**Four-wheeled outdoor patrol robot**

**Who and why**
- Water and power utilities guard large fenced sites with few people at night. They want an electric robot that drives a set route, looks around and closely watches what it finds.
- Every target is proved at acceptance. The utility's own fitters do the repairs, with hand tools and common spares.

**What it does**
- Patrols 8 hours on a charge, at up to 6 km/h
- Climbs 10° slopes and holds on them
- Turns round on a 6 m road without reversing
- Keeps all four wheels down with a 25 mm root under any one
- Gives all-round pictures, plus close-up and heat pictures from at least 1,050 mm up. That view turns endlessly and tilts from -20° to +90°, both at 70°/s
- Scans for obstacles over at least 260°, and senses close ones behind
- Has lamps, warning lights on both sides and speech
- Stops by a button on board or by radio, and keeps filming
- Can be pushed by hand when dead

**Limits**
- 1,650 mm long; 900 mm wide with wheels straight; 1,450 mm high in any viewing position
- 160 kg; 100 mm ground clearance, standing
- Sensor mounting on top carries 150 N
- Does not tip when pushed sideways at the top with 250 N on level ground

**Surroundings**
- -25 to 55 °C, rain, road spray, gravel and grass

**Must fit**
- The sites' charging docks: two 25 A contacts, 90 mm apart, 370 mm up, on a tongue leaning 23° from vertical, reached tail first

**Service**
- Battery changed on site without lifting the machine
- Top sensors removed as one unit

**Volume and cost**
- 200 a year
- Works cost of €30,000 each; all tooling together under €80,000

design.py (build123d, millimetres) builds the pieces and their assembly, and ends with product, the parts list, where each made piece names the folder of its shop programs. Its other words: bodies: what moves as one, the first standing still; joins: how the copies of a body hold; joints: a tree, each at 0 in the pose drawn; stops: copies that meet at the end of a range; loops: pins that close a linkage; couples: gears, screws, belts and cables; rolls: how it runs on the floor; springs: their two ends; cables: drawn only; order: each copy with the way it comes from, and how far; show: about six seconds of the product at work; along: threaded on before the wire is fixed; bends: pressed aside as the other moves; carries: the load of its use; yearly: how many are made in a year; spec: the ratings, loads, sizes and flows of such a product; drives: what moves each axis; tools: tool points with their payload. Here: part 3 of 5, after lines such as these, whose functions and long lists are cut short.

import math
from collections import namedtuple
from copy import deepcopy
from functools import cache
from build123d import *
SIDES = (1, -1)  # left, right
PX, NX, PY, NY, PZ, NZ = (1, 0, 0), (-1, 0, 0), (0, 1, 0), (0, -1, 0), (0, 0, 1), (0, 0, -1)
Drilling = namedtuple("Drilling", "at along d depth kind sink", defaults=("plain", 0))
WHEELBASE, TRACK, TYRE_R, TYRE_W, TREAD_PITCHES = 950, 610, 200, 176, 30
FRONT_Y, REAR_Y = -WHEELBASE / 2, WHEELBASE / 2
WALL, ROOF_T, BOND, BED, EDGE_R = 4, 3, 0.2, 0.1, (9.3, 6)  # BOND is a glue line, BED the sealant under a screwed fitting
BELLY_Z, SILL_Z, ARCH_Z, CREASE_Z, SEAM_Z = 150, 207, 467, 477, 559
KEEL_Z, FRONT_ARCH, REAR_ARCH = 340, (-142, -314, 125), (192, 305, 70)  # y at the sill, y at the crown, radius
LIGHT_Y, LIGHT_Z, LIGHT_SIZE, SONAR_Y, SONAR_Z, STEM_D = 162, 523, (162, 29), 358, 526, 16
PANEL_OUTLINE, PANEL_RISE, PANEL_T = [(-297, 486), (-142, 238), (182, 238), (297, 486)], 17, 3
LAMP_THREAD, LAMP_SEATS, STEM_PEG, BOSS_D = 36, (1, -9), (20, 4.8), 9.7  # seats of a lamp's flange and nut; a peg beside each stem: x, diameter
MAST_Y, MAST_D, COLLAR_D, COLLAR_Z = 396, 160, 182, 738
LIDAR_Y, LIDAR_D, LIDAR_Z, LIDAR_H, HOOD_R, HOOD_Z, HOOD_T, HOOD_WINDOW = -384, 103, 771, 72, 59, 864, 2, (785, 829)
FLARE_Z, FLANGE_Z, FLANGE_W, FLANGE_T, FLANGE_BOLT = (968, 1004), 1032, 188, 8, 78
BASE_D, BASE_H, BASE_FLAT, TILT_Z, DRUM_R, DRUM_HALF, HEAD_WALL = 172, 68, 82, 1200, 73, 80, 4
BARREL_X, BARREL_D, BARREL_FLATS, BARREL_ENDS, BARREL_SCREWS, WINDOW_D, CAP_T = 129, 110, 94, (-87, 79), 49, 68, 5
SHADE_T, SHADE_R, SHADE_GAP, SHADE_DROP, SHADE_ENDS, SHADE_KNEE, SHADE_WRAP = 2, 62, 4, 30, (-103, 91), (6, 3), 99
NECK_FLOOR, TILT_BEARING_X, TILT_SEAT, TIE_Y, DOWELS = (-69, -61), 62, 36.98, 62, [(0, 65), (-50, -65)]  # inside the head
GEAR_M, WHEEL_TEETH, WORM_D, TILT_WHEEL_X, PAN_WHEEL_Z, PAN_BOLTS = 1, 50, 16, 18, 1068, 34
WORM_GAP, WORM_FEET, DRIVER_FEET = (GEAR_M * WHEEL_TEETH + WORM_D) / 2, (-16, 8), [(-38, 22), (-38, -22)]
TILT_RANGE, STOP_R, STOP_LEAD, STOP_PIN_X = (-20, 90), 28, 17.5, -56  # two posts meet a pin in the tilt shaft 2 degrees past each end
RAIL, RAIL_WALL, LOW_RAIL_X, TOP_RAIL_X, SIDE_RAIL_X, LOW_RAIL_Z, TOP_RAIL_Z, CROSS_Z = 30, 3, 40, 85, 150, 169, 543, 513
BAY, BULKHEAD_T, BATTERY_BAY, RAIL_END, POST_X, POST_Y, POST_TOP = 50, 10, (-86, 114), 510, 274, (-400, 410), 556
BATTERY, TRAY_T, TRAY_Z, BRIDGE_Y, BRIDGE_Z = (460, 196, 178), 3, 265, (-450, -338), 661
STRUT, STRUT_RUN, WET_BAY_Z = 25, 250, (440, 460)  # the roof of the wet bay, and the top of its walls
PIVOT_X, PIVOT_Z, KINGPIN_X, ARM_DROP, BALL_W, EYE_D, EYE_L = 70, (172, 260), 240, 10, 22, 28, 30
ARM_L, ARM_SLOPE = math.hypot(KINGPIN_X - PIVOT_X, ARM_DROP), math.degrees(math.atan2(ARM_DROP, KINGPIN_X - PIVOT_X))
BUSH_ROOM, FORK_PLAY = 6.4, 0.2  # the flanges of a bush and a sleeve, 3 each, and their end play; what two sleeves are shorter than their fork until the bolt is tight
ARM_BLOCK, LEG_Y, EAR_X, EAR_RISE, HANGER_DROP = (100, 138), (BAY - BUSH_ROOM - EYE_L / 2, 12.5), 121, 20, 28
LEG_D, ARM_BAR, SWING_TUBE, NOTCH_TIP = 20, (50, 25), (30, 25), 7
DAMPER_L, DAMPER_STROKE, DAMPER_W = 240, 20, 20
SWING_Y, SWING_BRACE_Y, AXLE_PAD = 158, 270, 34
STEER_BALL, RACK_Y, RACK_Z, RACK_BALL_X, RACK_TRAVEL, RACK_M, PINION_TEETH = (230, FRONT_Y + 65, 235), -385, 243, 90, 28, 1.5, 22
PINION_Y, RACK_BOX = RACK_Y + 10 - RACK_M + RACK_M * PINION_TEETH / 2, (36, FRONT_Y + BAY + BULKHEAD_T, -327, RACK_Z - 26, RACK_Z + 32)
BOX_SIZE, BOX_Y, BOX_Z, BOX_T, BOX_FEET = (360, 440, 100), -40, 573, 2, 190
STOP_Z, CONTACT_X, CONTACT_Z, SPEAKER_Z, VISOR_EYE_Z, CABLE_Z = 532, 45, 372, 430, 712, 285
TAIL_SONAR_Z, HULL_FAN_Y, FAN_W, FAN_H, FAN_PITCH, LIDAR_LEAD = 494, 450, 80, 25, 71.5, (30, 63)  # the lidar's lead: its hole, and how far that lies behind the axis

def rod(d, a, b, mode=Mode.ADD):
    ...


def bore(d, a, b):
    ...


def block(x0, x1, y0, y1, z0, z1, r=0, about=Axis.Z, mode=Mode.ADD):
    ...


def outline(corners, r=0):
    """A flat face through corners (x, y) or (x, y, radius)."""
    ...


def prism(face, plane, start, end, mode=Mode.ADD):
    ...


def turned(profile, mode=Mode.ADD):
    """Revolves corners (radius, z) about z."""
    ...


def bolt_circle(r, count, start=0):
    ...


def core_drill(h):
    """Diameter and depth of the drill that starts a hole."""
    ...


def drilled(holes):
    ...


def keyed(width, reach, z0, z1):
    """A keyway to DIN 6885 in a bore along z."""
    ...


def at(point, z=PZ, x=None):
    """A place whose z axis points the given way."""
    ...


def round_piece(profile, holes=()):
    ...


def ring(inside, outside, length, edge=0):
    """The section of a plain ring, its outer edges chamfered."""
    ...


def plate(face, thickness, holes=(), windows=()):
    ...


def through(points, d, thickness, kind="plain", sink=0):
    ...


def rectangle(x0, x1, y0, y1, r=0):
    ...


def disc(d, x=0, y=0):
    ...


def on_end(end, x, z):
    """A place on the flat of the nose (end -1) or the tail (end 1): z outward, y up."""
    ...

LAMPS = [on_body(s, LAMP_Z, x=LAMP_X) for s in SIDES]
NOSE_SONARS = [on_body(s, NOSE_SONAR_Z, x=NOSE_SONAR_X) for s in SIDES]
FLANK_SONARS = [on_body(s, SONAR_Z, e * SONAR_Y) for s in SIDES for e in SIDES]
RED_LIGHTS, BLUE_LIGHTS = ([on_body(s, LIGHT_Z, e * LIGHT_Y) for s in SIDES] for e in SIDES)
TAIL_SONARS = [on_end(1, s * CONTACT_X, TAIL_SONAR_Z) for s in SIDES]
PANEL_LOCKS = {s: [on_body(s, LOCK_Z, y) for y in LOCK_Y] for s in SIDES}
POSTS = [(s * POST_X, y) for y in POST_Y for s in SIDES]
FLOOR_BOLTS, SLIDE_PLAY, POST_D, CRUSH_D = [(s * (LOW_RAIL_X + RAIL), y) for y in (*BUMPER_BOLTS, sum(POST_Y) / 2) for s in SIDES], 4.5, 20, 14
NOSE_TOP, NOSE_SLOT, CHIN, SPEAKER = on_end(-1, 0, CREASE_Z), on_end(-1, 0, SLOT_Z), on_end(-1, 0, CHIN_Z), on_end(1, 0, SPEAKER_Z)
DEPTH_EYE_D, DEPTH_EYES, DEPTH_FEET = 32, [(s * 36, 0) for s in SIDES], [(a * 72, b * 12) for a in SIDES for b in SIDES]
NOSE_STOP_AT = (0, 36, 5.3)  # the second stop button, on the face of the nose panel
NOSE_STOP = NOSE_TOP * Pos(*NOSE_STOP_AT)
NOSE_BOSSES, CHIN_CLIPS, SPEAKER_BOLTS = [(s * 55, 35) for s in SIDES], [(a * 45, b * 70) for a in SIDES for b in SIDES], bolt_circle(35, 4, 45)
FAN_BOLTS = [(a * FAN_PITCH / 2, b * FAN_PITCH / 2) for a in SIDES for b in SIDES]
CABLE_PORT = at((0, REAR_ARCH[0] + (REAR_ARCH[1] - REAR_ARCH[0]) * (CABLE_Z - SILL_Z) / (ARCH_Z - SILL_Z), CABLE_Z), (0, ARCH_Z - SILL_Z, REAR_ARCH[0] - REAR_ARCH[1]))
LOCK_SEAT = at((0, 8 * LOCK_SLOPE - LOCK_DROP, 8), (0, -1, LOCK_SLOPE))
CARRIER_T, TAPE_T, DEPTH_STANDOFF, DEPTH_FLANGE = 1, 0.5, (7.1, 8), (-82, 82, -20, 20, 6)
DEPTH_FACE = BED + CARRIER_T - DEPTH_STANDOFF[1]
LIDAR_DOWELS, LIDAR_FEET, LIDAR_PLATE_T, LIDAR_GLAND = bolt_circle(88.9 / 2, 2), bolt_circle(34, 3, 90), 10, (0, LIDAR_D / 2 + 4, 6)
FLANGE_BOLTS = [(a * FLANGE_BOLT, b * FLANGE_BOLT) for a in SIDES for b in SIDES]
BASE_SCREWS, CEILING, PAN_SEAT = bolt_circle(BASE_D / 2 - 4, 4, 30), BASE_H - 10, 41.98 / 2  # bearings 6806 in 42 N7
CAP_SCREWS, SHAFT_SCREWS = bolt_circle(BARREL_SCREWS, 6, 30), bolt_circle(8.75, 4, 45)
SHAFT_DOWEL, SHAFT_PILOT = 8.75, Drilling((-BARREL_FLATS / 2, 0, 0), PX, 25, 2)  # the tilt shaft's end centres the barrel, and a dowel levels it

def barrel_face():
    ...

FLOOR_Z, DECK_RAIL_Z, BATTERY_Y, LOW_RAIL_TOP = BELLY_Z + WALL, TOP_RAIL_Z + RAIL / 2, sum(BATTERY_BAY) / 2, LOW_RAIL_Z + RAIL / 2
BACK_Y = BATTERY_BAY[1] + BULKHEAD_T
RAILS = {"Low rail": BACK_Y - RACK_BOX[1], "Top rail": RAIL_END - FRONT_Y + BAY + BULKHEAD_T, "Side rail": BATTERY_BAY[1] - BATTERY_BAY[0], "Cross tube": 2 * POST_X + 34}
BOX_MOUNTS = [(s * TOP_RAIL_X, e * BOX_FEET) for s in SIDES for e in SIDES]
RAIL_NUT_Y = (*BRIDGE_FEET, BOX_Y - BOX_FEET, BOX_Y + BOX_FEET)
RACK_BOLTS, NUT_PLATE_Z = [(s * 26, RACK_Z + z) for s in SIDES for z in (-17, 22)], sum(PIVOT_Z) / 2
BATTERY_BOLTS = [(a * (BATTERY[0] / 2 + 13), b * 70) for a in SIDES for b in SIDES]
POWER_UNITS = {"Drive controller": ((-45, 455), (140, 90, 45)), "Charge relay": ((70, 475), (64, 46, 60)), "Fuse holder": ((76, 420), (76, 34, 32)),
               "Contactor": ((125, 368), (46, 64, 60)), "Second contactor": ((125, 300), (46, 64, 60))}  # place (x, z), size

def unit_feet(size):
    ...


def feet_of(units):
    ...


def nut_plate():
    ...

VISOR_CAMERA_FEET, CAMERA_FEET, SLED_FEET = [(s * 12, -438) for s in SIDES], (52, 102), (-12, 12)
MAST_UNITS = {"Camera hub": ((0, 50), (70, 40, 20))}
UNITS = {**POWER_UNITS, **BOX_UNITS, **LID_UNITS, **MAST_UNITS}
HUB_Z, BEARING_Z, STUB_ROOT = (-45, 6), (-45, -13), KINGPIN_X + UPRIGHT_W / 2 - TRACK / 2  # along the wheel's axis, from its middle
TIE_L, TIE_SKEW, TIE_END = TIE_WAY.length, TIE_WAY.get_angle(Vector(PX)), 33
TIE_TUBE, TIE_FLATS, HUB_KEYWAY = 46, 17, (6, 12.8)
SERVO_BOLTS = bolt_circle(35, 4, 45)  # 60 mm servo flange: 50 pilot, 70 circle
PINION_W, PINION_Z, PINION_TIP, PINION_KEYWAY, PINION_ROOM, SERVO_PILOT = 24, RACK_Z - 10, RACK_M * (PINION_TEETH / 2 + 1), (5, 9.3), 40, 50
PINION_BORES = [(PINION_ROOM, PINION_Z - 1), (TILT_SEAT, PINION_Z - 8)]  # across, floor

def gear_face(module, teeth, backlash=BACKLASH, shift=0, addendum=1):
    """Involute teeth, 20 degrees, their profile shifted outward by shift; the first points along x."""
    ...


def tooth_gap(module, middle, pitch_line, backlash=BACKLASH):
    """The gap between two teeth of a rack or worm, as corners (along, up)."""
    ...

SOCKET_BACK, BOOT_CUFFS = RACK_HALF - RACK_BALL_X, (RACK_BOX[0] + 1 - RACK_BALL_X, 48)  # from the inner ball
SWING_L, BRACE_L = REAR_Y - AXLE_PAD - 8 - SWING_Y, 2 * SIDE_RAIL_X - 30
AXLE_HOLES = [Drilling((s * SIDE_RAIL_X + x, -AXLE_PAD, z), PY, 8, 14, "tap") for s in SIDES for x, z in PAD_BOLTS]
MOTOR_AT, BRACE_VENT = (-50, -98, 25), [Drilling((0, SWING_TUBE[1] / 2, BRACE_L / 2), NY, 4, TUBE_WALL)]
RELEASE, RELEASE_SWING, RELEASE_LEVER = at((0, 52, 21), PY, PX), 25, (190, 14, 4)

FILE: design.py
SEAT_Z, PISTON_Z = (40, DAMPER_L - 52), 112  # from the top eye; the lower seat stands clear of the tyre at full lock

def damper_eye(z):
    rod(24, (0.3 - DAMPER_W / 2, 0, z), (DAMPER_W / 2 - 0.3, 0, z))
    bore(10.1, (-DAMPER_W, 0, z), (DAMPER_W, 0, z))


def make_damper_body():
    top, bottom = PISTON_Z - DAMPER_STROKE, PISTON_Z + 10 + DAMPER_STROKE
    with BuildPart() as piece:
        turned([(0, 7), (8, 7), (8, 20), (16, 24), (16, 60), (15, 60), (15, bottom + 14), (5.05, bottom + 14), (5.05, bottom), (12.05, bottom), (12.05, top), (0, top)])
        damper_eye(0)
    return piece.part


def make_damper_rod():
    seat = SEAT_Z[1]
    with BuildPart() as piece:
        turned([(0, PISTON_Z), (12, PISTON_Z), (12, PISTON_Z + 10), (5, PISTON_Z + 10), (5, seat - 5), (17, seat - 5), (17, seat), (24, seat), (24, seat + 3), (8, seat + 7), (8, DAMPER_L - 7), (0, DAMPER_L - 7)])
        damper_eye(DAMPER_L)
    return piece.part


def make_preload_nut():
    return round_piece([(16, -8), (24, -8), (24, 0), (17.3, 0), (17.3, 4), (16, 4)])


def make_lock_ring():
    return round_piece(ring(32, 46, 5, 0.5))


# 15.3 N/mm and 337 N as fitted; the nuts set 320 N in front and 360 N behind for the ride height
SPRING_D, SPRING_L, SPRING_WIRE, SPRING_COILS, SPRING_FREE = 47, SEAT_Z[1] - SEAT_Z[0], 5.5, 8.5, 170


def make_coil_spring():
    return round_piece(ring(SPRING_D - 2 * SPRING_WIRE, SPRING_D, SPRING_L))


# ================================================================ Worm drive, the same for pan and tilt: z toward the motor, x away from the wheel.
LEAD, LEAD_ANGLE, WORM_TIP = math.pi * GEAR_M, math.degrees(math.atan(GEAR_M / WORM_D)), WORM_D / 2 + GEAR_M
WORM_NECK, WORM_HALF = 12.6, 8
WORM_END = WORM_HALF + WORM_TIP - WORM_NECK / 2  # both ends are chamfered at 45 degrees to below the root, so that the thread runs out blunt
WORM_PLAY = 0.015  # off the worm and off the wheel: 0.07 degrees at the axis. The bracket slides on its screws to set the mesh, once run in
WORM_BLANK = [(0, -21), (4.6, -21), (5, -20.6), (5, -16), (WORM_NECK / 2, -16), (WORM_NECK / 2, -WORM_END), (WORM_TIP, -WORM_HALF), (WORM_TIP, WORM_HALF), (WORM_NECK / 2, WORM_END),
              (WORM_NECK / 2, 17.8), (5, 17.8), (5, 22.4), (4.6, 22.8), (2.5, 22.8), (2.5, 4), (2.4, 4), (2.4, 3), (0, 2.1)]
WORM_HOLES = [Drilling((-WORM_NECK / 2, 0, 13.5), PX, 3, 4.5, "tap through")]
# Each wheel runs free on its shaft between two keyed hubs, which two disc springs press on it with 1.7 kN. The nut is set so that it slips at 7 to 8 N m:
# a shove at the head puts 320 N at most on teeth and worm bearing. The encoder's ring is on a hub, and keeps the true angle
WHEEL_TIP, WHEEL_HALF, HUB_END, DISC_SPRING = GEAR_M * (WHEEL_TEETH / 2 + 1), 5, 22, (31, 63, 1.8, 3.75)  # the spring: bore, outside, thick, high as fitted (4.15 free)
CLUTCH_HUB = [(15.5, WHEEL_HALF), (22, WHEEL_HALF), (22, 12), (18.98, 12), (18.98, 20), (16.8, 20), (16.8, HUB_END), (15.3, HUB_END), (15, HUB_END - 0.3), (15, WHEEL_HALF + 0.5)]
NUT_Z = [-HUB_END - 2 * DISC_SPRING[3] - down for down in (5, 0)]  # nut M30 x 1.5
WHEEL_SEAT, WHEEL_KEYWAY, KEY_FLOOR, KEY_L, KEY_Z = 14.99, (4, 17), 12.5, 16, (-21.8, 21.2)  # a key 4 x 4 in each hub: KEY_Z are their far ends
MOTOR_BOLTS = [(a * 15.5, b * 15.5) for a in SIDES for b in SIDES]  # NEMA 17
MOTOR_W, BRACKET_W, BRACKET_Z, BRACKET_WINDOW, BRACKET_NOTCH = 42, 24, (-24, 19, 25), (17, 2), (14, 8)
BRACKET_BORES = [(15, -24), (18.99, -21), (22, 22.5)]  # bearings 6800 in 19 M7, motor pilot
BRACKET_FOOT_HOLES = [*(Drilling((15.5, -12, z), PY, 4.5, 24) for z in WORM_FEET), Drilling((15.5, 12, -4), NY, 3, 7, "tap")]
BRACKET_MOTOR_HOLES = [Drilling((x, y, 25), NZ, 3.4, 6) for x, y in MOTOR_BOLTS]
PAN_TOP = TILT_Z + NECK_FLOOR[0] - PAN_WHEEL_Z  # from the middle of the pan wheel
PAN_END = NUT_Z[0] - 0.5
PAN_SHAFT = [(7, PAN_END), (14, PAN_END), (WHEEL_SEAT, PAN_END + 1), (WHEEL_SEAT, 49), (16.8, 49), (16.8, 50), (17.5, 51), (17.5, PAN_TOP - 6), (41, PAN_TOP - 6), (41, PAN_TOP),
             (11.8, PAN_TOP), (11.8, PAN_TOP + 5), (11, PAN_TOP + 6), (7, PAN_TOP + 6)]  # bearings 6806, lip seal 35 x 42 x 4
PAN_SHAFT_HOLES = [Drilling((x, y, PAN_TOP), NZ, 5.5, 6) for x, y in bolt_circle(PAN_BOLTS, 4, 45)]
PAN_SPACER = ring(30.2, 33.6, 13, 0.3)  # between the inner rings
TILT_HALF, TILT_COLLAR, TILT_CABLE_X = BARREL_X - BARREL_FLATS / 2 + SHAFT_PILOT.depth, TILT_WHEEL_X + HUB_END, -32
TILT_END = [(5, TILT_HALF), (12.1, TILT_HALF), (12.49, TILT_HALF - 0.4), (12.49, 70), (12.505, 69.5), (12.505, 61.9), (13.5, 61.9), (14, 61.4)]  # pilot and seal, bearing 6805
TILT_SHAFT = [*TILT_END, (14, TILT_COLLAR + 8), (16.8, TILT_COLLAR + 5), (16.8, TILT_COLLAR), (WHEEL_SEAT, TILT_COLLAR), (WHEEL_SEAT, TILT_WHEEL_X + NUT_Z[0]), (14, TILT_WHEEL_X + NUT_Z[0] - 1),
              *((r, -z) for r, z in reversed(TILT_END))]
TILT_SHAFT_HOLES = [*(Drilling((x, y, s * TILT_HALF), (0, 0, -s), 4, 9.5, "tap") for s in SIDES for x, y in SHAFT_SCREWS), Drilling((14, 0, TILT_CABLE_X), NX, 16, 11, "blind"),
                    Drilling((0, 14, STOP_PIN_X), NY, 6, 10.5, "ream"), *(Drilling((0, -SHAFT_DOWEL, s * TILT_HALF), (0, 0, -s), 3, 7, "ream") for s in SIDES)]
PAN_THREAD, TILT_THREAD = (Drilling((0, 0, z), PZ, 30, 9, "tap") for z in (PAN_END, TILT_WHEEL_X + NUT_Z[0] - 1))
PAN_KEYWAY = NUT_Z[0] - 5, KEY_Z[1]  # open to the shaft's end, from which the pan keys slide in
TILT_KEYWAYS = [(TILT_WHEEL_X + z, TILT_WHEEL_X + z + KEY_L) for z in (KEY_Z[0], KEY_Z[1] - KEY_L)]
SLIP_RING_BOLTS, PAN_DRIVER_FEET = bolt_circle(17.5, 3, 60), [(s * 22, -52) for s in SIDES]


def make_worm():
    with BuildPart() as piece:
        turned(WORM_BLANK)
        gap = Plane.XZ * outline([(r, z) for z, r in tooth_gap(GEAR_M, 0, WORM_D / 2, WORM_PLAY)])
        turn = Solid.sweep(gap, Wire([Edge.make_helix(LEAD, LEAD, WORM_D / 2)]), is_frenet=True)
        for k in range(-4, 4):
            add(Pos(0, 0, (k - 0.25) * LEAD) * Rot(0, 0, 90) * deepcopy(turn), mode=Mode.SUBTRACT, clean=False)
        bore(3, (-7, 0, 13.5), (0, 0, 13.5))
    return piece.part


def make_worm_wheel():
    """A stock wheel whose throat wraps the worm, so that they touch along lines: about 210 MPa at the rated 3.5 N m, of the 320 that it bears for good on a tempered worm.
    At 3.6 degrees of lead the pair locks itself."""
    twist, rise = math.degrees(WHEEL_HALF * math.tan(math.radians(LEAD_ANGLE)) / (WHEEL_TIP - GEAR_M)), WHEEL_HALF ** 2 / (2 * WORM_TIP)
    with BuildPart() as piece:
        add(Solid.make_loft([(Pos(0, 0, s * WHEEL_HALF) * Rot(0, 0, s * twist) * gear_face(GEAR_M, WHEEL_TEETH, WORM_PLAY, abs(s) * rise, 1 + abs(s) / 2)).outer_wire() for s in (-1, 0, 1)]), clean=False)
        add(Pos(0, 0, -WHEEL_HALF) * Solid.make_cylinder(15.01, 2 * WHEEL_HALF), mode=Mode.SUBTRACT, clean=False)
    return piece.part


def make_clutch_hub():
    with BuildPart() as piece:
        turned(CLUTCH_HUB)
        keyed(*WHEEL_KEYWAY, WHEEL_HALF, HUB_END)
    return piece.part


def make_disc_spring():
    inside, outside, t, high = DISC_SPRING
    return round_piece([(inside / 2, 0), (inside / 2 + 0.5, 0), (outside / 2, high - t), (outside / 2, high), (outside / 2 - 0.5, high), (inside / 2, t)])


def make_worm_bracket():
    (foot, neck, top), half, side = BRACKET_Z, MOTOR_W / 2, BRACKET_W / 2
    with BuildPart() as piece:
        block(-side, half, -side, side, foot, neck)
        block(-half, half, -half, half, neck, top)
        block(-side, -BRACKET_WINDOW[1], -side, side, -BRACKET_WINDOW[0], BRACKET_WINDOW[0], mode=Mode.SUBTRACT)
        block(-half, BRACKET_NOTCH[1] - half, -BRACKET_NOTCH[0] / 2, BRACKET_NOTCH[0] / 2, neck, top, mode=Mode.SUBTRACT)
        for d, z in BRACKET_BORES:
            bore(d, (0, 0, top), (0, 0, z))
        drilled(BRACKET_FOOT_HOLES + BRACKET_MOTOR_HOLES)
    return piece.part


BRACKET_SPACER = ring(4.5, 9, 10, 0.3)
STEPPER_HOLES = [Drilling((x, y, 25), PZ, 3, 5, "tap") for x, y in MOTOR_BOLTS]


def make_bracket_spacer():
    return round_piece(BRACKET_SPACER)


def make_stepper():
    with BuildPart() as piece:
        block(-21, 21, -21, 21, 25, 59)
        chamfer(piece.edges().filter_by(Axis.Z), 4.5)
        turned([(8, 23), (10.98, 23), (10.98, 25), (8, 25)])
        bore(5.1, (0, 0, 25), (0, 0, 56))
        bore(26, (0, 0, 31), (0, 0, 53))
        drilled(STEPPER_HOLES)
    return piece.part


def make_stepper_rotor():
    return round_piece([(0, 6), (2.49, 6), (2.49, 31.1), (12.85, 31.1), (12.85, 52.9), (2.49, 52.9), (2.49, 55.9), (0, 55.9)])


def make_axis_encoder():
    with BuildPart() as piece:
        block(22.4 - WORM_GAP, 20, 12, 18, -8, 2)
        bore(3.4, (15.5, 12, -4), (15.5, 18, -4))
    return piece.part


def make_stepper_driver():
    with BuildPart() as piece:
        block(-26, 26, -13, 13, 0, 3, 3)
        block(-17, 17, -13, 13, 3, 14)
        drilled(through([(-22, 0), (22, 0)], 3.4, 3))
    return piece.part


def keyed_shaft(profile, holes, keyways, side):
    with BuildPart() as piece:
        turned(profile)
        with BuildSketch(Plane(Vector(side) * KEY_FLOOR, x_dir=PZ, z_dir=side)):
            for start, end in keyways:
                SlotCenterPoint(((start + end) / 2, 0), (end, 0), WHEEL_KEYWAY[0] - 0.02)  # 4 P9
        extrude(amount=5, mode=Mode.SUBTRACT)
        drilled([*holes, *(Drilling(h.at, h.along, *core_drill(h), "blind") for h in holes if h.kind == "ream" and h.along[2])])
    return piece.part


def make_pan_shaft():
    return keyed_shaft(PAN_SHAFT, PAN_SHAFT_HOLES, [PAN_KEYWAY], PX)


def make_tilt_shaft():
    return keyed_shaft(TILT_SHAFT, TILT_SHAFT_HOLES, TILT_KEYWAYS, PY)


def make_pan_spacer():
    return round_piece(PAN_SPACER)


def flange_plate():
    half = FLANGE_W / 2 - 8
    holes = [*through(FLANGE_BOLTS, 6, FLANGE_T, "tap through"), *through(BASE_SCREWS + [(-x, y) for x, y in feet_of(MAST_UNITS)], 4.5, FLANGE_T), *through(SLIP_RING_BOLTS + PAN_DRIVER_FEET, 3, FLANGE_T, "tap through")]
    return rectangle(-half, half, -half, half, 3), FLANGE_T, holes, [disc(22.5), disc(16, -42, -48)]


def make_flange_plate():
    return plate(*flange_plate())


def make_flange_seal():
    half = FLANGE_W / 2 - 5
    return plate(rectangle(-half, half, -half, half, 6), FLANGE_T, windows=flange_plate()[:1])  # squeezed from 3 to 2


def make_slip_ring():
    return round_piece([(0, -30), (11, -30), (11, 0), (22, 0), (22, 3), (11, 3), (11, 6), (7, 6), (7, -24), (0, -24)], through(SLIP_RING_BOLTS, 3.4, 3))


def make_slip_rotor():
    """It ends in an 18-way plug, keyed by a flat."""
    with BuildPart() as piece:
        turned([(0, -23.9), (6.95, -23.9), (6.95, 6), (5, 6), (5, 21), (4, 22), (0, 22)])
        block(4, 6, -5, 5, 8, 22, mode=Mode.SUBTRACT)
    return piece.part


def make_head_socket():
    """The end of the head's harness, drawn down the pan shaft; the slip ring plugs into it as the flange plate goes on."""
    with BuildPart() as piece:
        turned([(0, 0), (7.15, 0), (7.15, 17), (6, 18), (0, 18)])
        prism(disc(9.8) & rectangle(-5, 3.9, -5, 5), Plane.XY, 0, 11, Mode.SUBTRACT)
    return piece.part


def rear_cap():
    return barrel_face(), CAP_T, [*through(CAP_SCREWS, 3.4, CAP_T), *through([(x, -5) for x in SLED_FEET], 3, CAP_T, "tap through")], []


def make_rear_cap():
    return plate(*rear_cap())


def shade_pad():
    return rectangle(-72, 72, -22, 22, 5), SHADE_GAP, [], []


def make_shade_pad():
    return plate(*shade_pad())


SLED_Z = BARREL_ENDS[0] - 1
CAMERA_HOLES = [Drilling((0, -25, SLED_Z + z), PY, 3, 5, "tap") for z in CAMERA_FEET]


def camera_block(front, lens_d):
    with BuildPart() as piece:
        block(-23, 23, -25, 25, SLED_Z + 36, front, 3)
        rod(lens_d, (0, 0, front), (0, 0, BARREL_ENDS[1] - 2))
        drilled(CAMERA_HOLES)
    return piece.part


# ================================================================ Bought electrics
def unit_holes(size):
    return [Drilling((x, y, 0), PZ, 4, 8, "tap") for x, y in unit_feet(size)]


def unit(size):
    """A cased unit that is screwed on from below; the drive controller has cooling fins."""
    x, y, h = size[0] / 2, size[1] / 2, size[2]
    with BuildPart() as piece:
        block(-x, x, -y, y, 0, h, 4)
        if size == UNITS["Drive controller"][1]:
            with Locations((0, 0, h)), GridLocations(12, 0, int(size[0] / 12) - 2, 1):
                Box(6, size[1] - 30, 14, mode=Mode.SUBTRACT)
        drilled(unit_holes(size))
    return piece.part


BATTERY_FOOT, BATTERY_PLUG = (25, 6), (-BATTERY[0] / 2 - 25, 155)  # long, thick; x, z


def make_battery():
    """A metal case with a foot and a handle at each end, and a touch-safe plug at the right end."""
    x, y, h = BATTERY[0] / 2, BATTERY[1] / 2, BATTERY[2]
    with BuildPart() as piece:
        prism(rectangle(-x - 38, x + 38, -58, 58, 14) - rectangle(-x - 28, x + 28, -48, 48, 4), Plane.XY, 95, 105)
        block(-x, x, -y, y, 0, h, 10)
        block(-x - BATTERY_FOOT[0], x + BATTERY_FOOT[0], -85, 85, 0, BATTERY_FOOT[1], 6)
        block(BATTERY_PLUG[0], -x, -36, 36, BATTERY_PLUG[1] - 14, BATTERY_PLUG[1] + 14, 4, Axis.X)
        drilled(through(BATTERY_BOLTS, 9, BATTERY_FOOT[1]))
    return piece.part


VISOR_CAMERA_HOLES = [Drilling((x, y, BRIDGE_Z), PZ, 4, 7, "tap") for x, y in VISOR_CAMERA_FEET]


def make_visor_camera():
    with BuildPart() as piece:
        block(-22, 22, -470, -426, BRIDGE_Z, VISOR_EYE_Z + 22, 3)
        rod(30, (0, -470, VISOR_EYE_Z), (0, -502, VISOR_EYE_Z))
        drilled(VISOR_CAMERA_HOLES)
    return piece.part


def make_depth_camera():
    with BuildPart() as piece:
        prism(rectangle(*DEPTH_FLANGE), Plane.XY, DEPTH_FACE - 3, DEPTH_FACE)
        block(-62, 62, -20, 20, DEPTH_FACE - 28, DEPTH_FACE, 6)
        for x, y in DEPTH_EYES:
            rod(29.6, (x, y, DEPTH_FACE), (x, y, 0))
        drilled([Drilling((x, y, DEPTH_FACE), NZ, 4.5, 3) for x, y in DEPTH_FEET])
    return piece.part


SPEAKER_HOLES = [Drilling((x, y, -WALL), NZ, 4, 8, "tap through") for x, y in SPEAKER_BOLTS]


def make_speaker():
    return round_piece([(0, -40), (20, -40), (20, -26), (32, -WALL - 8), (41, -WALL - 8), (41, -WALL), (27, -WALL), (8, -16), (0, -14)], SPEAKER_HOLES)


def make_stop_button():
    return round_piece([(0, -46), (10, -46), (10, -16), (11, -16), (11, 0), (15, 0), (15, 8), (9, 8), (9, 16), (20, 16), (20, 28, 7), (0, 30)])


def make_key_switch():
    return round_piece([(0, -46), (10, -46), (10, -16), (11, -16), (11, 0), (15, 0), (14, 9, 2), (0, 9)])


def make_panel_socket():
    return round_piece([(0, -12), (10, -12), (10, 0), (13, 0), (13, 4), (10, 4), (10, 26), (6, 32), (0, 32)])


def make_vent_plug():
    return round_piece([(0, -7.5), (4, -7.5), (4, -0.5), (2, -0.5), (2, -4), (0, -4)])


def make_box_vent():
    """Air passes from the windows in its hexagon through a membrane into its hollow M20 x 1.5 stud."""
    with BuildPart() as piece:
        prism(hexagon(24), Plane.XY, 0, 8)
        rod(20, (0, 0, 0), (0, 0, -10))
        bore(12, (0, 0, -10), (0, 0, 2))
        block(-4, 4, -12, 12, 3, 6, mode=Mode.SUBTRACT)
    return piece.part


def make_rubber_mount():
    return round_piece([(0, -10), (2.5, -10), (2.5, 0), (10, 0), (9, 7.5), (10, 15), (2.5, 15), (2.5, 7), (0, 7)])


# A panel nut on its M16 barrel holds a charging contact in the wall. The lug is clamped on the barrel's end, metal to metal, by a conical washer
# and a lock nut at 8 N m, against a spanner on the head's flats
CONTACT_SEAT, CONTACT_END, CONTACT_HEAD, CONTACT_FLATS, LUG_T, LUG_REACH, LUG_L = -14, -30, (28, 6), 22, 1.5, 16, 14
CHARGE_CONTACT = [(0, CONTACT_END), (3.2, CONTACT_END), (4, CONTACT_END + 0.8), (4, CONTACT_SEAT), (STEM_D / 2 - 1, CONTACT_SEAT), (STEM_D / 2, CONTACT_SEAT + 1), (STEM_D / 2, 0),
                  (CONTACT_HEAD[0] / 2, 0), (CONTACT_HEAD[0] / 2, CONTACT_HEAD[1] - 2), (CONTACT_HEAD[0] / 2 - 2, CONTACT_HEAD[1]), (0, CONTACT_HEAD[1])]


def contact_flats():
    return rectangle(-CONTACT_HEAD[0] / 2 - 1, CONTACT_HEAD[0] / 2 + 1, -CONTACT_FLATS / 2, CONTACT_FLATS / 2)


def make_charging_contact():
    with BuildPart() as piece:
        turned(CHARGE_CONTACT)
        prism(contact_flats(), Plane.XY, CONTACT_END, CONTACT_HEAD[1], Mode.INTERSECT)
    return piece.part


def make_cable_lug():
    with BuildPart() as piece:
        prism(disc(15) + rectangle(-4, 4, 0, LUG_REACH) - disc(8.4), Plane.XY, -LUG_T, 0)
        rod(7, (0, LUG_REACH, 0), (0, LUG_REACH, -LUG_L))
    return piece.part


# ================================================================ Standard parts; screws without a lock nut go in with medium thread lock
CAP_HEADS = {3: (5.5, 3, 2.5), 4: (7, 4, 3), 5: (8.5, 5, 4), 6: (10, 6, 5), 8: (13, 8, 6), 10: (16, 10, 8)}  # across, high, key
BUTTON_HEADS = {3: (5.7, 1.65, 2), 4: (7.6, 2.2, 2.5), 5: (9.5, 2.75, 3), 6: (10.5, 3.3, 4), 8: (14, 4.4, 5), 10: (17.5, 5.5, 6)}
WASHERS = {"Washer M10": (10.5, 20, 2), "Axle washer": (13, 28, 4), "Wide washer M4": (4.3, 16, 1), "Wide washer M6": (6.4, 40, 2), "Wide washer M8": (8.4, 24, 2),
           "Compression limiter": (8.4, 12, WALL), "Conical washer": (8.4, 18, 2)}
NUTS = {"Lock nut M10": (10, 16, 8.4, 3), "Lock nut M12": (12, 18, 10.8, 3.6), "Thin nut M10": (10, 16, 5, 0), "Thin nut M16x1.5": (16, 24, 8, 0), "Lock nut M8": (8, 13, 6.8, 2.4), "Lock nut M4": (4, 7, 3.2, 1.8),
        "Panel nut M16": (16, 21, 5, 0), "Panel nut M20": (20, 24, 4, 0), "Panel nut M22": (22, 27, 5, 0), "Panel nut M24": (24, 28, 4, 0), "Panel nut M36": (36, 41, 5, 0),
        "Shaft nut": (30, 36, NUT_Z[1] - NUT_Z[0], 0)}
BEARINGS = {"6204": (20, 47, 14), "6800": (10, 19, 5), "6805": (25, 37, 7), "6806": (30, 42, 7)}


def hexagon(flats):
    return outline(bolt_circle(flats / math.sqrt(3), 6))


def screw(name):
    kind, size = name.split(" screw M")
    d, length = map(int, size.split("x"))
    shank = [(0, -length), (0.38 * d, -length), (d / 2, 0.12 * d - length), (d / 2, 0)]
    wide, high, key = {"Cap": CAP_HEADS, "Button": BUTTON_HEADS, "Set": {d: (d, 0, d / 2)}, "Countersunk": {d: (2.24 * d, 0, 0.625 * d)}}[kind][d]
    if kind == "Countersunk":
        shank[-1:] = (d / 2, (d - wide) / 2), (wide / 2, 0)
    head = {"Cap": [(wide / 2, 0), (wide / 2, 0.9 * high), (0.44 * wide, high)], "Button": [(wide / 2, 0), (wide / 2, 0.15 * high), (0.45 * wide, 0.4 * high), (0.36 * wide, 0.7 * high), (0.22 * wide, high)]}.get(kind, [])
    with BuildPart() as piece:
        turned([*shank, *head, (0, high)])
        prism(hexagon(key), Plane.XY, 0.45 * high if high else -0.45 * d, high, Mode.SUBTRACT)
    return piece.part


def make_lidar_screw():
    with BuildPart() as piece:
        turned([(0, -15.9), (2.5, -15.9), (6.35 / 2, -15.2), (6.35 / 2, 0), (4.75, 0), (4.75, 6.35), (0, 6.35)])
        prism(hexagon(4.76), Plane.XY, 3, 6.35, Mode.SUBTRACT)
    return piece.part


def make_tapping_screw():
    return round_piece([(0, -13), (0.4, -13), (1.95, -9.9), (1.95, 0), (3.7, 0), (3.7, 1.9), (2.45, 3.2), (0, 3.2)])


def nut(name):
    d, flats, high, collar = NUTS[name]
    with BuildPart() as piece:
        extrude(hexagon(flats), high)
        if collar:
            turned([(0, high), (0.47 * flats, high), (0.4 * flats, high + collar), (0, high + collar)])
        bore(d, (0, 0, 0), (0, 0, high + collar))
    return piece.part


def make_clinch_nut():
    return round_piece([(2, -0.9), (2.7, -0.9), (2.7, 0), (3.95, 0), (3.95, 2), (2, 2)])


LIDAR_POST_L, LIDAR_POST_HOLES = LIDAR_Z - LIDAR_PLATE_T - BRIDGE_Z, [Drilling((0, 0, 0), PZ, 5, 12, "tap")]


def make_lidar_post():
    with BuildPart() as piece:
        extrude(hexagon(10), LIDAR_POST_L)
        rod(5, (0, 0, LIDAR_POST_L), (0, 0, LIDAR_POST_L + 7))
        drilled(LIDAR_POST_HOLES)
    return piece.part


def make_rivet_nut():
    return round_piece(ring(5, 7, 11))


def heat_insert(d, length):
    return round_piece([(r, z - length) for r, z in ring(d, d + 1, length)])


def washer(name):
    return round_piece(ring(*WASHERS[name]))


def bearing_ring(name):
    """The inner or outer ring of a ball bearing."""
    _, size, which, _ = name.split()
    d, outside, width = BEARINGS[size]
    between = d + 0.32 * (outside - d)
    return round_piece(ring(d, between, width) if which == "inner" else ring(between + 0.2, outside, width, 0.3))


def lip_seal(d, outside):
    return round_piece([(d / 2 - 0.1, 0.8), (d / 2 + 1, 0.8), (d / 2 + 1.6, 2.8), (outside / 2 - 1.2, 2.8), (outside / 2 - 1.2, 0), (outside / 2 + 0.1, 0), (outside / 2 + 0.1, 4), (d / 2 + 0.7, 4), (d / 2 - 0.1, 1.6)])


def dowel(length, d=4):
    return round_piece([(0, 0), (0.4 * d, 0), (d / 2, 0.6), (d / 2, length - 0.6), (0.4 * d, length), (0, length)])


def make_diamond_pin():
    with BuildPart() as piece:
        add(dowel(16, 3.97))
        prism(disc(6) - outline([(1.4, 0), (0, 2.8), (-1.4, 0), (0, -2.8)]), Plane.XY, 8, 16, Mode.SUBTRACT)
    return piece.part


# ================================================================ Where each copy sits, in the order of assembly
PLACES, BODIES, JOINS, ORDER = {}, {"frame": []}, [], []
HERE, SIDE_NAMES = Location(), {1: "left", -1: "right"}


def way_of(place, local=PZ):
    return [round(v, 5) for v in (place * Pos(local)).position - place.position]


def spot(place, *local):
    return [round(v, 4) for v in (place * Pos(*local or (0, 0, 0))).position]


def new(name, place, body="frame", to=(), join="weld"):
    """Notes one more copy of a piece, its body and its joins, and gives its name."""
    PLACES.setdefault(name, []).append(place)
    copy = f"{name}-{len(PLACES[name])}"
    BODIES.setdefault(body, []).append(copy)
    JOINS.extend([copy, other, join] for other in ([to] if isinstance(to, str) else to))
    return copy


class Bench:
    """A run of assembly steps. Places and ways are given in the bench's own frame."""

    def __init__(self, body="frame", frame=HERE, steps=None):
        self.body, self.frame, self.steps = body, frame, [] if steps is None else steps

    def on(self, body=None, frame=None):
        return Bench(body or self.body, frame or self.frame, self.steps)

    def put(self, copies, way=PZ, travel=60, path=None):
        motion = {"path": [way_of(self.frame, leg) for leg in path]} if path else {"from": way_of(self.frame, way), "travel": travel}
        self.steps.append({"put": copies, **(motion if self.steps else {})})

    def fit(self, name, place=HERE, way=None, travel=60, to=(), join="weld", path=None):
        """One copy; with no way it comes from its own +z."""
        copy = new(name, self.frame * place, self.body, to, join)
        self.put([copy], way or way_of(place), travel, path)
        return copy

    def fasten(self, name, places, travel=60):
        copies = [new(name, self.frame * p, self.body) for p in places]
        self.put(copies, way_of(places[0]), travel)
        return copies

    def pair(self, first, second, body, place, way=None, travel=60, to=((), ()), join="press"):
        """A bought unit whose second piece moves with another body."""
        copies = [new(first, self.frame * place, self.body, to[0], join), new(second, self.frame * place, body, to[1], join)]
        self.put(copies, way or way_of(place), travel)
        return copies

    def bearing(self, size, place, housing, body, way=None):
        return self.pair(f"Bearing {size} outer ring", f"Bearing {size} inner ring", body, place, way, 90, (housing, ()))[1]

    def bring(self, name, group, way=PZ, travel=100, path=None):
        self.steps.append({"group": name, "steps": group.steps})
        self.put(["@" + name], way, travel, path)


def seats(points, z, way=PZ):
    return [at((x, y, z), way) for x, y in points]


def upright_plate(y):
    return at((0, y, 0), NY, PX)


def mount_units(bench, units, face, thickness, screw_name, sideways=False):
    for name, ((x, y), size) in units.items():
        bench.fit(name, face * Pos(x, y), travel=110, path=sideways and [way_of(face, (0, 0, 5)), way_of(face, (math.copysign(260, x), 0, 0))])
    bench.fasten(screw_name, [face * p for p in seats(feet_of(units), -thickness, NZ)], 20)


# ---- The frame is TIG welded in a jig
line = Bench(steps=ORDER)
low_rails = [new("Low rail", at((s * LOW_RAIL_X, BACK_Y, LOW_RAIL_Z), NY, PX)) for s in SIDES]
rear_wall = line.fit("Rear bulkhead", at((0, BATTERY_BAY[1], 0), PY, NX), to=low_rails)
line.put(low_rails, NZ)
middle_wall = line.fit("Middle bulkhead", upright_plate(BATTERY_BAY[0]), PZ, to=low_rails)
rack_wall = line.fit("Front bulkhead", upright_plate(RACK_BOX[1]), to=low_rails)
for s in SIDES:
    line.fit("Side rail", at((s * SIDE_RAIL_X, BATTERY_BAY[1], LOW_RAIL_Z), NY, PX), NZ, to=[rear_wall, middle_wall])
top_rails = [line.fit("Top rail", at((s * TOP_RAIL_X, RAIL_END, TOP_RAIL_Z), NY, PX), PZ, to=[rear_wall, middle_wall, rack_wall]) for s in SIDES]
nose_wall = line.fit("Front bulkhead", upright_plate(FRONT_Y - BAY), to=top_rails)
cross_tubes = [line.fit("Cross tube", at((-RAILS["Cross tube"] / 2, y, CROSS_Z), PX, PY), PX, 500, [*top_rails, *([rack_wall] if y < 0 else [])]) for y in POST_Y]
for x, y in POSTS:
    line.fit("Body post", Pos(x, y, ARCH_Z), travel=95, to=cross_tubes[y > 0])
for x, y in FLOOR_BOLTS:
    line.fit("Floor block", Pos(x, y, FLOOR_Z), NZ, to=low_rails[x < 0])
tray = line.fit("Battery tray", at((0, BATTERY_Y, TRAY_Z), NZ, PY), PX, 600, [rear_wall, middle_wall])
for x, y in BATTERY_BOLTS:
    line.fit("Floor block", Pos(x, BATTERY_Y + y, TRAY_Z - TRAY_T - RAIL), NZ, 120, tray)
for s, top_rail in zip(SIDES, top_rails):
    line.fit("Rear strut", at((s * TOP_RAIL_X, BACK_Y + STRUT_RUN / 2, TOP_RAIL_Z - (RAIL + STRUT_RUN) / 2), (0, 1, 1), (0, 1, -1)), NZ, 420, [rear_wall, top_rail])
mast_seat = line.fit("Mast plate", Pos(0, MAST_Y, DECK_RAIL_Z), to=top_rails)


def arm_place(side, z):
    return Pos(side * PIVOT_X, FRONT_Y, z) * Rot(0, 0, 90 - 90 * side) * Rot(0, ARM_SLOPE, 0)


def damper_ends(side, front):
    """The top and the bottom eye."""
    if not front:
        top = Vector(side * SIDE_RAIL_X, POST_Y[1], CROSS_Z - RAIL / 2 - HANGER_DROP)
        rise = top.Z - TYRE_R - SWING_TUBE[1] / 2 - EAR_RISE
        return top, top - Vector(0, math.sqrt(DAMPER_L ** 2 - rise ** 2), rise)
    foot = Vector(spot(arm_place(side, PIVOT_Z[1]), EAR_X, 0, ARM_BAR[1] / 2 + EAR_RISE))
    rise = TOP_RAIL_Z - RAIL / 2 - HANGER_DROP - foot.Z
    return foot + Vector(-side * math.sqrt(DAMPER_L ** 2 - rise ** 2), 0, rise), foot


for s in SIDES:
    for e in SIDES:
        for front, way, carrier in ((True, Vector(0, e, 0), top_rails[s < 0]), (False, Vector(e, 0, 0), cross_tubes[1])):
            line.fit("Damper hanger", at(damper_ends(s, front)[0] + way * (DAMPER_W / 2) + Vector(0, 0, HANGER_DROP), way, way.cross(Vector(PZ))), NZ, 420, carrier)
        line.fit("Pivot lug", at((s * SIDE_RAIL_X + e * (EYE_L / 2 + BUSH_ROOM), BACK_Y, TYRE_R), (e, 0, 0), (0, 0, -e)), PY, 420, rear_wall)

for s, top_rail in zip(SIDES, top_rails):
    for y in RAIL_NUT_Y:
        line.fit("Rivet nut", Pos(s * TOP_RAIL_X, y, DECK_RAIL_Z - 11), to=top_rail, join="crimp")
    line.fit("Nut plate", Pos(s * PIVOT_X, 0, 0) * upright_plate(RACK_BOX[1] + nut_plate()[1]), (s, 0, 0))
    line.fit("Cap screw M6x20", upright_plate(RACK_BOX[1]) * Pos(s * PIVOT_X, NUT_PLATE_Z, BULKHEAD_T), travel=30)
line.fit("Splash plate", upright_plate(BATTERY_BAY[0] - BULKHEAD_T), PX, 400, middle_wall, "glue")
line.fit("Bay roof", at((0, FRONT_Y, WET_BAY_Z[0]), PZ, PY), PX, 400, [nose_wall, rack_wall], "glue")
line.fit("Front baffle", upright_plate(FRONT_Y - BAY - BULKHEAD_T), to=nose_wall, join="glue")
line.fit("Rear baffle", at((0, RACK_BOX[1], 0), PY, NX), to=rack_wall, join="glue", path=[(0, 40, 0), (450, 0, 0)])

# ---- Steering unit
steering, SERVO = Bench(), Pos(0, PINION_Y, RACK_BOX[4]) * Rot(0, 0, -90)
rack_housing = steering.fit("Rack housing")

pinion_ring = steering.bearing("6805", Pos(0, PINION_Y, PINION_BORES[1][1]), rack_housing, "pinion")
rack_bushes = [steering.fit("Rack bush", at((s * RACK_BOX[0], RACK_Y, RACK_Z), (s, 0, 0)), to=rack_housing, join="press") for s in SIDES]
rack = steering.on("rack").fit("Rack", Pos(0, RACK_Y, RACK_Z), PX, 200)
pinion = steering.on("pinion", SERVO).fit("Pinion", Pos(0, 0, PINION_Z - RACK_BOX[4]), to=pinion_ring, join="press")
steering.fit("Sealing cap", Pos(0, PINION_Y, RACK_BOX[3] + 0.5), NZ, to=rack_housing, join="press")
servo = Bench("pinion", SERVO)  # its keyed shaft slides into the pinion, so no press force passes through the gearbox
servo_pair = servo.on("frame").pair("Steering servo", "Servo shaft", "pinion", HERE)
servo.fit("Key 5x5x18", Pos(4, 0, -39), PX, to=servo_pair[1], join="press")
steering.bring("servo with key", servo)
steering.fasten("Cap screw M5x20", [SERVO * p for p in seats(SERVO_BOLTS, 10)], 210)
line.bring("steering unit", steering, path=[(0, 40, 0), (420, 0, 0)])
line.fasten("Cap screw M6x20", [upright_plate(RACK_BOX[1]) * p for p in seats(RACK_BOLTS, BULKHEAD_T)], 30)
mount_units(line, POWER_UNITS, at((0, BACK_Y, 0), PY, NX), BULKHEAD_T, "Countersunk screw M4x16", sideways=True)

# ---- Lower body. No glue holds on HDPE: every fitting has a nut or screws, and is bedded in butyl only to seal it
tub, HULL_FAN, INSIDE = Bench(), Pos(0, HULL_FAN_Y, KEEL_Z + WALL + 0.3), -WALL - BED
lower_body = tub.fit("Lower body")


def washered(bench, screw_name, points, z, way):
    """M4 screws on wide washers, against the lower body's wall."""
    bench.fasten("Wide washer M4", seats(points, z, way), 20)
    bench.fasten(screw_name, seats(points, z + way[2] * WASHERS["Wide washer M4"][2], way), 45)


for s, place in zip(SIDES, LAMPS):
    seat = tub.on(frame=place * Rot(0, 0, 90 - 90 * s))
    seat.fit("Lamp bezel")
    lamp = new("Nose lamp", place)
    seat.put([lamp, new("Lamp lens", place, to=lamp, join="glue")])
    seat.fit("Lamp saddle", way=NZ)
    seat.fit("Panel nut M36", at((0, 0, LAMP_SEATS[1]), NZ))
for name, places, hollow in (("Nose sonar", NOSE_SONARS, 0.7), ("Flank sonar", FLANK_SONARS + TAIL_SONARS, 0.1), ("Red light", RED_LIGHTS, 0), ("Blue light", BLUE_LIGHTS, 0)):
    for place in places:
        tub.fit(name, place)
        tub.fit("Panel nut M16", place * at((0, 0, INSIDE - hollow), NZ), travel=30)
badge = Bench(frame=NOSE_TOP)
nose_panel = badge.fit("Nose panel")
for place in seats(NOSE_BOSSES, -WALL, NZ):
    badge.fit("Insert M4x6", place, to=nose_panel, join="press")
tub.bring("nose panel", badge, way_of(NOSE_TOP))
washered(tub.on(frame=NOSE_TOP), "Button screw M4x6", NOSE_BOSSES, INSIDE, NZ)
tub.fit("Stop button", NOSE_STOP)
tub.fit("Panel nut M22", NOSE_TOP * at((*NOSE_STOP_AT[:2], INSIDE), NZ), travel=50)
pane, slot = Bench(frame=NOSE_SLOT), tub.on(frame=NOSE_SLOT)
pane_carrier = pane.fit("Window carrier", Pos(0, 0, BED))
for place in seats(DEPTH_FEET, BED + CARRIER_T, NZ):
    pane.fit("Standoff M4x8", place, PZ, to=pane_carrier, join="press")
pane_tape = pane.fit("Window tape", Pos(0, 0, BED + CARRIER_T), to=pane_carrier, join="glue")
pane.fit("Nose window", Pos(0, 0, BED + CARRIER_T + TAPE_T), to=pane_tape, join="glue")
slot.bring("nose window", pane)
slot.fit("Camera gasket", Pos(0, 0, DEPTH_FACE), NZ)
slot.fit("Depth camera", way=NZ)
slot.fasten("Button screw M4x8", seats(DEPTH_FEET, DEPTH_FACE - 3, NZ))
tub.fit("Speaker", SPEAKER, path=[way_of(SPEAKER, (0, 0, -30)), (0, 0, 200)])
washered(tub.on(frame=SPEAKER), "Security screw", SPEAKER_BOLTS, BED, PZ)
tub.fit("Hull fan", HULL_FAN, travel=240)
washered(tub.on(frame=Pos(0, HULL_FAN_Y)), "Cap screw M4x40", FAN_BOLTS, KEEL_Z, NZ)
tub.on(frame=HULL_FAN).fasten("Lock nut M4", seats(FAN_BOLTS, FAN_H))
for k, place in enumerate(PANEL_LOCKS[1] + PANEL_LOCKS[-1], 1):
    lock = Bench(frame=place)
    lock_block = lock.fit("Panel block")
    for seat in (LOCK_SEAT * Pos(0, 0, -PANEL_T - 0.1), at((0, 0, -WALL), NZ)):
        lock.fit("Insert M4x6", seat, to=lock_block, join="press")
    tub.bring(f"panel block {k}", lock, way_of(place))
    washered(tub.on(frame=place), "Button screw M4x6", [(0, 0)], INSIDE, NZ)
tub.fit("Cable grommet", CABLE_PORT, travel=450, to=lower_body, join="snap")
CONTACTS = [on_end(1, s * CONTACT_X, CONTACT_Z) * Pos(0, 0, BED) for s in SIDES]
for s, name, place in zip(SIDES, ("Stop button", "Key switch"), CONTACTS):
    switch, contact = tub.on(frame=on_end(1, s * CONTACT_X, STOP_Z)), tub.on(frame=place)
    switch.fit(name)
    switch.fit("Panel nut M22", at((0, 0, INSIDE), NZ), travel=50)
    contact.fit("Charging contact")
    contact.fit("Panel nut M16", at((0, 0, INSIDE), NZ), travel=40)
    contact.fit("Cable lug", Pos(0, 0, CONTACT_SEAT), NZ, 30)
    contact.fit("Conical washer", at((0, 0, CONTACT_SEAT - LUG_T), NZ), travel=30)
    contact.fit("Lock nut M8", at((0, 0, CONTACT_SEAT - LUG_T - WASHERS["Conical washer"][2]), NZ), travel=30)
line.bring("lower body", tub, NZ, 460)


# ---- Front corners
def screwed_joint(bench, names, place, nut_x, ball_body, ball_place):
    """A ball joint (socket, ball, lock nut), screwed in along its own x."""
    end = Bench(bench.body, bench.frame * place)
    end.put([new(names[0], end.frame, bench.body), new(names[1], ball_place, ball_body)])
    end.fit(names[2], at((-nut_x, 0, 0), PX), NX)
    bench.bring(f"{names[0].lower()} {len(PLACES[names[0]])}", end, way_of(place, PX), 40)


def through_bolt(bench, length, middle, way, grip, nut_path, bolt_path=(), washers=False):
    """A lock nut is held in place, and a bolt from the given way is turned into it: to 15 N m, or on washers to 35."""
    way = Vector(way)
    if washers:
        bench.fit("Washer M10", at(middle - way * (grip / 2), -way), path=nut_path)
        bench.fit("Washer M10", at(middle + way * (grip / 2), way))
        grip += 2 * WASHERS["Washer M10"][2]
    bench.fit("Lock nut M10", at(middle - way * (grip / 2), -way), path=nut_path)
    bench.fit(f"Cap screw M10x{length}", at(middle + way * (grip / 2), way), path=[tuple(way * (length + 2)), *bolt_path])


def wishbone(side, level_name, z):
    corner, up = SIDE_NAMES[side], 1 if level_name == "lower" else -1
    arm = Bench(f"{corner} {level_name} arm", arm_place(side, z))
    block_copy = arm.fit("Wishbone block", at((ARM_BLOCK[0], 0, 0), PX, PY))
    eyes = []
    for e in SIDES:
        along = Vector(ARM_BLOCK[0], e * (LEG_Y[1] - LEG_Y[0]), 0)
        leg = arm.fit("Wishbone leg", at((0, e * LEG_Y[0], 0), along, Vector(0, 0, e).cross(along)), NX, to=block_copy)
        eyes.append(arm.fit("Pivot eye", at((0, e * LEG_Y[0] - EYE_L / 2, 0), PY), NX, to=leg))
        if level_name == "upper":
            arm.fit("Damper ear", at((EAR_X, e * DAMPER_W / 2, ARM_BAR[1] / 2), (0, e, 0), (-e, 0, 0)), PZ, to=block_copy)
    for e, eye in zip(SIDES, eyes):
        arm.fit("Pivot bush", at((0, e * (LEG_Y[0] + EYE_L / 2), 0), (0, e, 0)), to=eye, join="press")
        arm.on("frame").fit("Long sleeve", at((0, e * (BAY - FORK_PLAY / 2), 0), (0, -e, 0)), (0, e, 0))
    screwed_joint(arm, ("Ball joint", "Ball stud", "Thin nut M16x1.5"), at((ARM_L, 0, 0), (0, 0, up), PX), ARM_L - ARM_BLOCK[1],
                  f"{corner} knuckle", at((side * KINGPIN_X, FRONT_Y, z - ARM_DROP), (0, 0, up)))
    return arm


BOOTS = []


def tie_rod(side):
    """From the rack outward: ball joint, bellows, adjusting sleeve and rod end."""
    corner, inner, outer = SIDE_NAMES[side], Vector(side * RACK_BALL_X, RACK_Y, RACK_Z), Vector(side * STEER_BALL[0], *STEER_BALL[1:])
    way = (outer - inner).normalized()
    straight = at(inner, (side, 0, 0), (0, way.Y, way.Z))
    skewed = straight * Rot(0, TIE_SKEW, 0)
    band = line.fit("Large boot clamp", straight * Pos(0, 0, BOOT_CUFFS[0]), travel=200)
    ball_joint = [new("Axial joint", straight, "rack"), new("Axial stud", skewed, f"{corner} tie rod")]
    line.put(ball_joint, (side, 0, 0), 200)
    boot = line.fit("Rack boot", straight, tuple(way), 200, rack_bushes[side < 0], "press")
    JOINS.append([band, boot, "crimp"])
    line.on(f"{corner} tie rod").fit("Small boot clamp", skewed * Pos(0, 0, BOOT_CUFFS[1]))
    line.on(f"{corner} tie rod").fit("Thin nut M10", skewed * at((0, 0, TIE_L - TIE_END - TIE_TUBE), NZ), tuple(way))
    tie = Bench(f"{corner} tie rod", at(outer, way.cross(Vector(PZ)).cross(way), way))
    tie.fit("Tie rod", at((-TIE_END - TIE_TUBE, 0, 0), PX))
    screwed_joint(tie, ("Rod end", "Rod end ball", "Thin nut M10"), HERE, TIE_END, f"{corner} knuckle", Pos(outer))
    line.bring(tie.body, tie, tuple(way))
    BOOTS.extend([boot, copy] for copy in (ball_joint[0], *BODIES[tie.body]))
    return outer


DAMPERS = {}


def damper(side, front, carrier):
    name, (top, foot), pin = f"{'front' if front else 'rear'} {SIDE_NAMES[side]} damper", damper_ends(side, front), PY if front else (side, 0, 0)
    strut = Bench(name, at(top, foot - top, pin))
    halves = strut.pair("Damper body", "Damper rod", name + " rod", HERE)
    spring = strut.fit("Coil spring", Pos(0, 0, SEAT_Z[0]), NZ, 240)
    strut.fit("Preload nut", Pos(0, 0, SEAT_Z[0]), NZ)
    strut.fit("Lock ring", Pos(0, 0, SEAT_Z[0] - 13), NZ)
    down = (foot - top).normalized()
    DAMPERS[name] = strut.frame, halves, spring, carrier, top, foot, pin
    return name, strut, down


def damper_bolt(name, end):
    _, _, _, carrier, top, foot, pin = DAMPERS[name]
    out = math.copysign(1, top.X)
    if end == "top":
        paths = [[(out * 50, 0, 0), (0, 0, 90)], [(0, -40, 0), (0, 0, 90)]] if pin == PY else [[(0, 40, 0), (0, 0, 120)], [(0, 140, 0), (0, 0, 120)]]
        through_bolt(line, 50, top, -Vector(pin), DAMPER_W + 16, *paths)
    else:
        through_bolt(line.on(carrier), 40, foot, pin, DAMPER_W + 8, [(out * 200, 0, 0)] if pin == PY else [(-out * 2, 0, 0), (0, 45, 4), (0, 0, 50), (0, 300, 0)])


def wheel_place(side, y):
    return at((side * TRACK / 2, y, TYRE_R), (side, 0, 0), PY)


def hub_nut(bench, hub, wheel):
    bench.fit("Axle washer", Pos(0, 0, 1))
    bench.fit("Lock nut M12", Pos(0, 0, 1 + WASHERS["Axle washer"][2]))
    bench.on(wheel).fit("Hub cap", Pos(0, 0, HUB_Z[1]), to=hub, join="snap")


for s in SIDES:
    corner = SIDE_NAMES[s]
    name, strut, down = damper(s, True, f"{corner} upper arm")
    line.bring(name, strut, tuple(down), 420)
    damper_bolt(name, "top")
    steer_ball = tie_rod(s)
    knuckle, wheel, axle = Bench(f"{corner} knuckle"), f"front {corner} wheel", wheel_place(s, FRONT_Y)
    upright = knuckle.fit("Upright", Pos(s * KINGPIN_X, FRONT_Y, TYRE_R))
    stub = knuckle.fit("Stub axle", axle, to=upright)
    knuckle.fit("Steering arm", at((s * KINGPIN_X, FRONT_Y, STEER_BALL[2] - BALL_W / 2 - 6 - 6 * s), (0, 0, s), (s, 0, 0)), PY, to=upright)
    for level_name, z, way in zip(("lower", "upper"), PIVOT_Z, (NZ, PZ)):
        knuckle.bring(f"{corner} {level_name} arm", wishbone(s, level_name, z), way)
    line.bring(f"{corner} corner", knuckle, (s, 0, 0), 320)
    for fastener, out in (("Washer M10", 0), ("Cap screw M10x130", WASHERS["Washer M10"][2])):  # through the nose, into the nut plate, to 35 N m
        line.fasten(fastener, [at((s * PIVOT_X, FRONT_Y - BAY - BULKHEAD_T - out, z), NY) for z in PIVOT_Z], 300)
    damper_bolt(name, "foot")
    line.on(knuckle.body).fit("Cap screw M10x35", Pos(steer_ball) * Pos(0, 0, BALL_W / 2), travel=40)
    hub = Bench(wheel, axle)
    hub_copy = hub.fit("Front hub")
    hub.bearing("6204", Pos(0, 0, BEARING_Z[0]), hub_copy, knuckle.body, NZ)
    hub.on(knuckle.body).fit("Bearing spacer", Pos(0, 0, BEARING_Z[0] + 14))
    hub.bearing("6204", Pos(0, 0, BEARING_Z[1]), hub_copy, knuckle.body)
    line.bring(f"front {corner} hub", hub, (s, 0, 0), 120)
    hub_nut(line.on(knuckle.body, axle), hub_copy, wheel)
chin = Bench(frame=CHIN * Pos(0, 0, BOND))
chin_guard = chin.fit("Chin guard")
for x, y in CHIN_CLIPS:
    JOINS.append([chin.fit("Chin clip", Pos(x, y), NZ, to=chin_guard, join="glue"), lower_body, "snap"])
line.bring("chin guard", chin, way_of(CHIN))

# ---- Swing frame and rear axle
for s in SIDES:
    name, strut, down = damper(s, False, "swing frame")
    line.bring(name, strut, NZ, 360)
    damper_bolt(name, "top")
swing, AXLE = Bench("swing frame"), Pos(0, REAR_Y, TYRE_R)
brace = swing.fit("Swing brace", at((-BRACE_L / 2, SWING_BRACE_Y, TYRE_R), PX, NY))
swing_eyes = []
for s in SIDES:
    arm = swing.fit("Swing arm", at((s * SIDE_RAIL_X, SWING_Y, TYRE_R), PY, PX), (s, 0, 0), to=brace)
    swing_eyes.append(swing.fit("Pivot eye", at((s * SIDE_RAIL_X - EYE_L / 2, SWING_Y, TYRE_R), PX), NY, to=arm))
    swing.fit("Axle plate", at((s * SIDE_RAIL_X, SWING_Y + SWING_L, TYRE_R), PY, PX), to=arm)
    for e in SIDES:
        swing.fit("Damper ear", at(damper_ends(s, False)[1] + Vector(e * DAMPER_W / 2, 0, -EAR_RISE), (e, 0, 0), (0, e, 0)), PZ, to=arm)
for s, eye in zip(SIDES, swing_eyes):
    for e in SIDES:
        swing.fit("Pivot bush", at((s * SIDE_RAIL_X + e * EYE_L / 2, SWING_Y, TYRE_R), (e, 0, 0)), to=eye, join="press")
        swing.on("frame").fit("Short sleeve", at((s * SIDE_RAIL_X + e * (EYE_L / 2 + BUSH_ROOM - FORK_PLAY / 2), SWING_Y, TYRE_R), (-e, 0, 0)), (e, 0, 0))
transaxle, MOTOR = Bench("swing frame"), AXLE * at(MOTOR_AT, PX, PY)
LEVER = MOTOR * Pos(0, 0, 120) * RELEASE
half_shafts = [new(f"{SIDE_NAMES[s].title()} half shaft", wheel_place(s, REAR_Y), f"rear {SIDE_NAMES[s]} wheel") for s in SIDES]
transaxle.put([new("Transaxle", AXLE, "swing frame"), *half_shafts, new("Brake lever", LEVER * Pos(0, 0, 0.1), "brake release"),
               *(new(name, MOTOR * Pos(0, 0, z), "swing frame") for name, z in (("Drive motor", 0), ("Motor brake", 120), ("Motor encoder", 154)))])
for s, shaft in zip(SIDES, half_shafts):
    end = transaxle.on(f"rear {SIDE_NAMES[s]} wheel", wheel_place(s, REAR_Y))
    end.fit("Key 6x6x32", Pos(6.5, 0, -38), PX, 90, shaft, "press")
    hub_nut(end, end.fit("Rear hub", travel=80), end.body)
swing.bring("transaxle", transaxle, PZ, 200)
swing.fasten("Cap screw M8x20", [AXLE * at(Vector(h.at) - Vector(0, 8, 0), NY) for h in AXLE_HOLES], 22)
line.bring("swing frame", swing, PY, 600)
for s in SIDES:
    through_bolt(line, 80, Vector(s * SIDE_RAIL_X, SWING_Y, TYRE_R), (s, 0, 0), EYE_L + 2 * (BUSH_ROOM + 8), [(0, 0, 45), (s * 90, 0, 0), (0, 0, 330)], washers=True)
    damper_bolt(f"rear {SIDE_NAMES[s]} damper", "foot")

# ---- Battery, control box and lidar. Unplugged and unscrewed, the battery slides out level through the left door
PACK = Pos(0, BATTERY_Y, TRAY_Z)
line.fit("Battery", PACK, PX, 640)
line.on(frame=PACK).fasten("Cap screw M8x25", seats(BATTERY_BOLTS, BATTERY_FOOT[1]), 300)
BOX = Pos(0, BOX_Y, BOX_Z)
line.fasten("Rubber mount", [BOX * p for p in seats(BOX_MOUNTS, DECK_RAIL_Z - BOX_Z)])
box = Bench(frame=BOX)
control_box = box.fit("Control box")
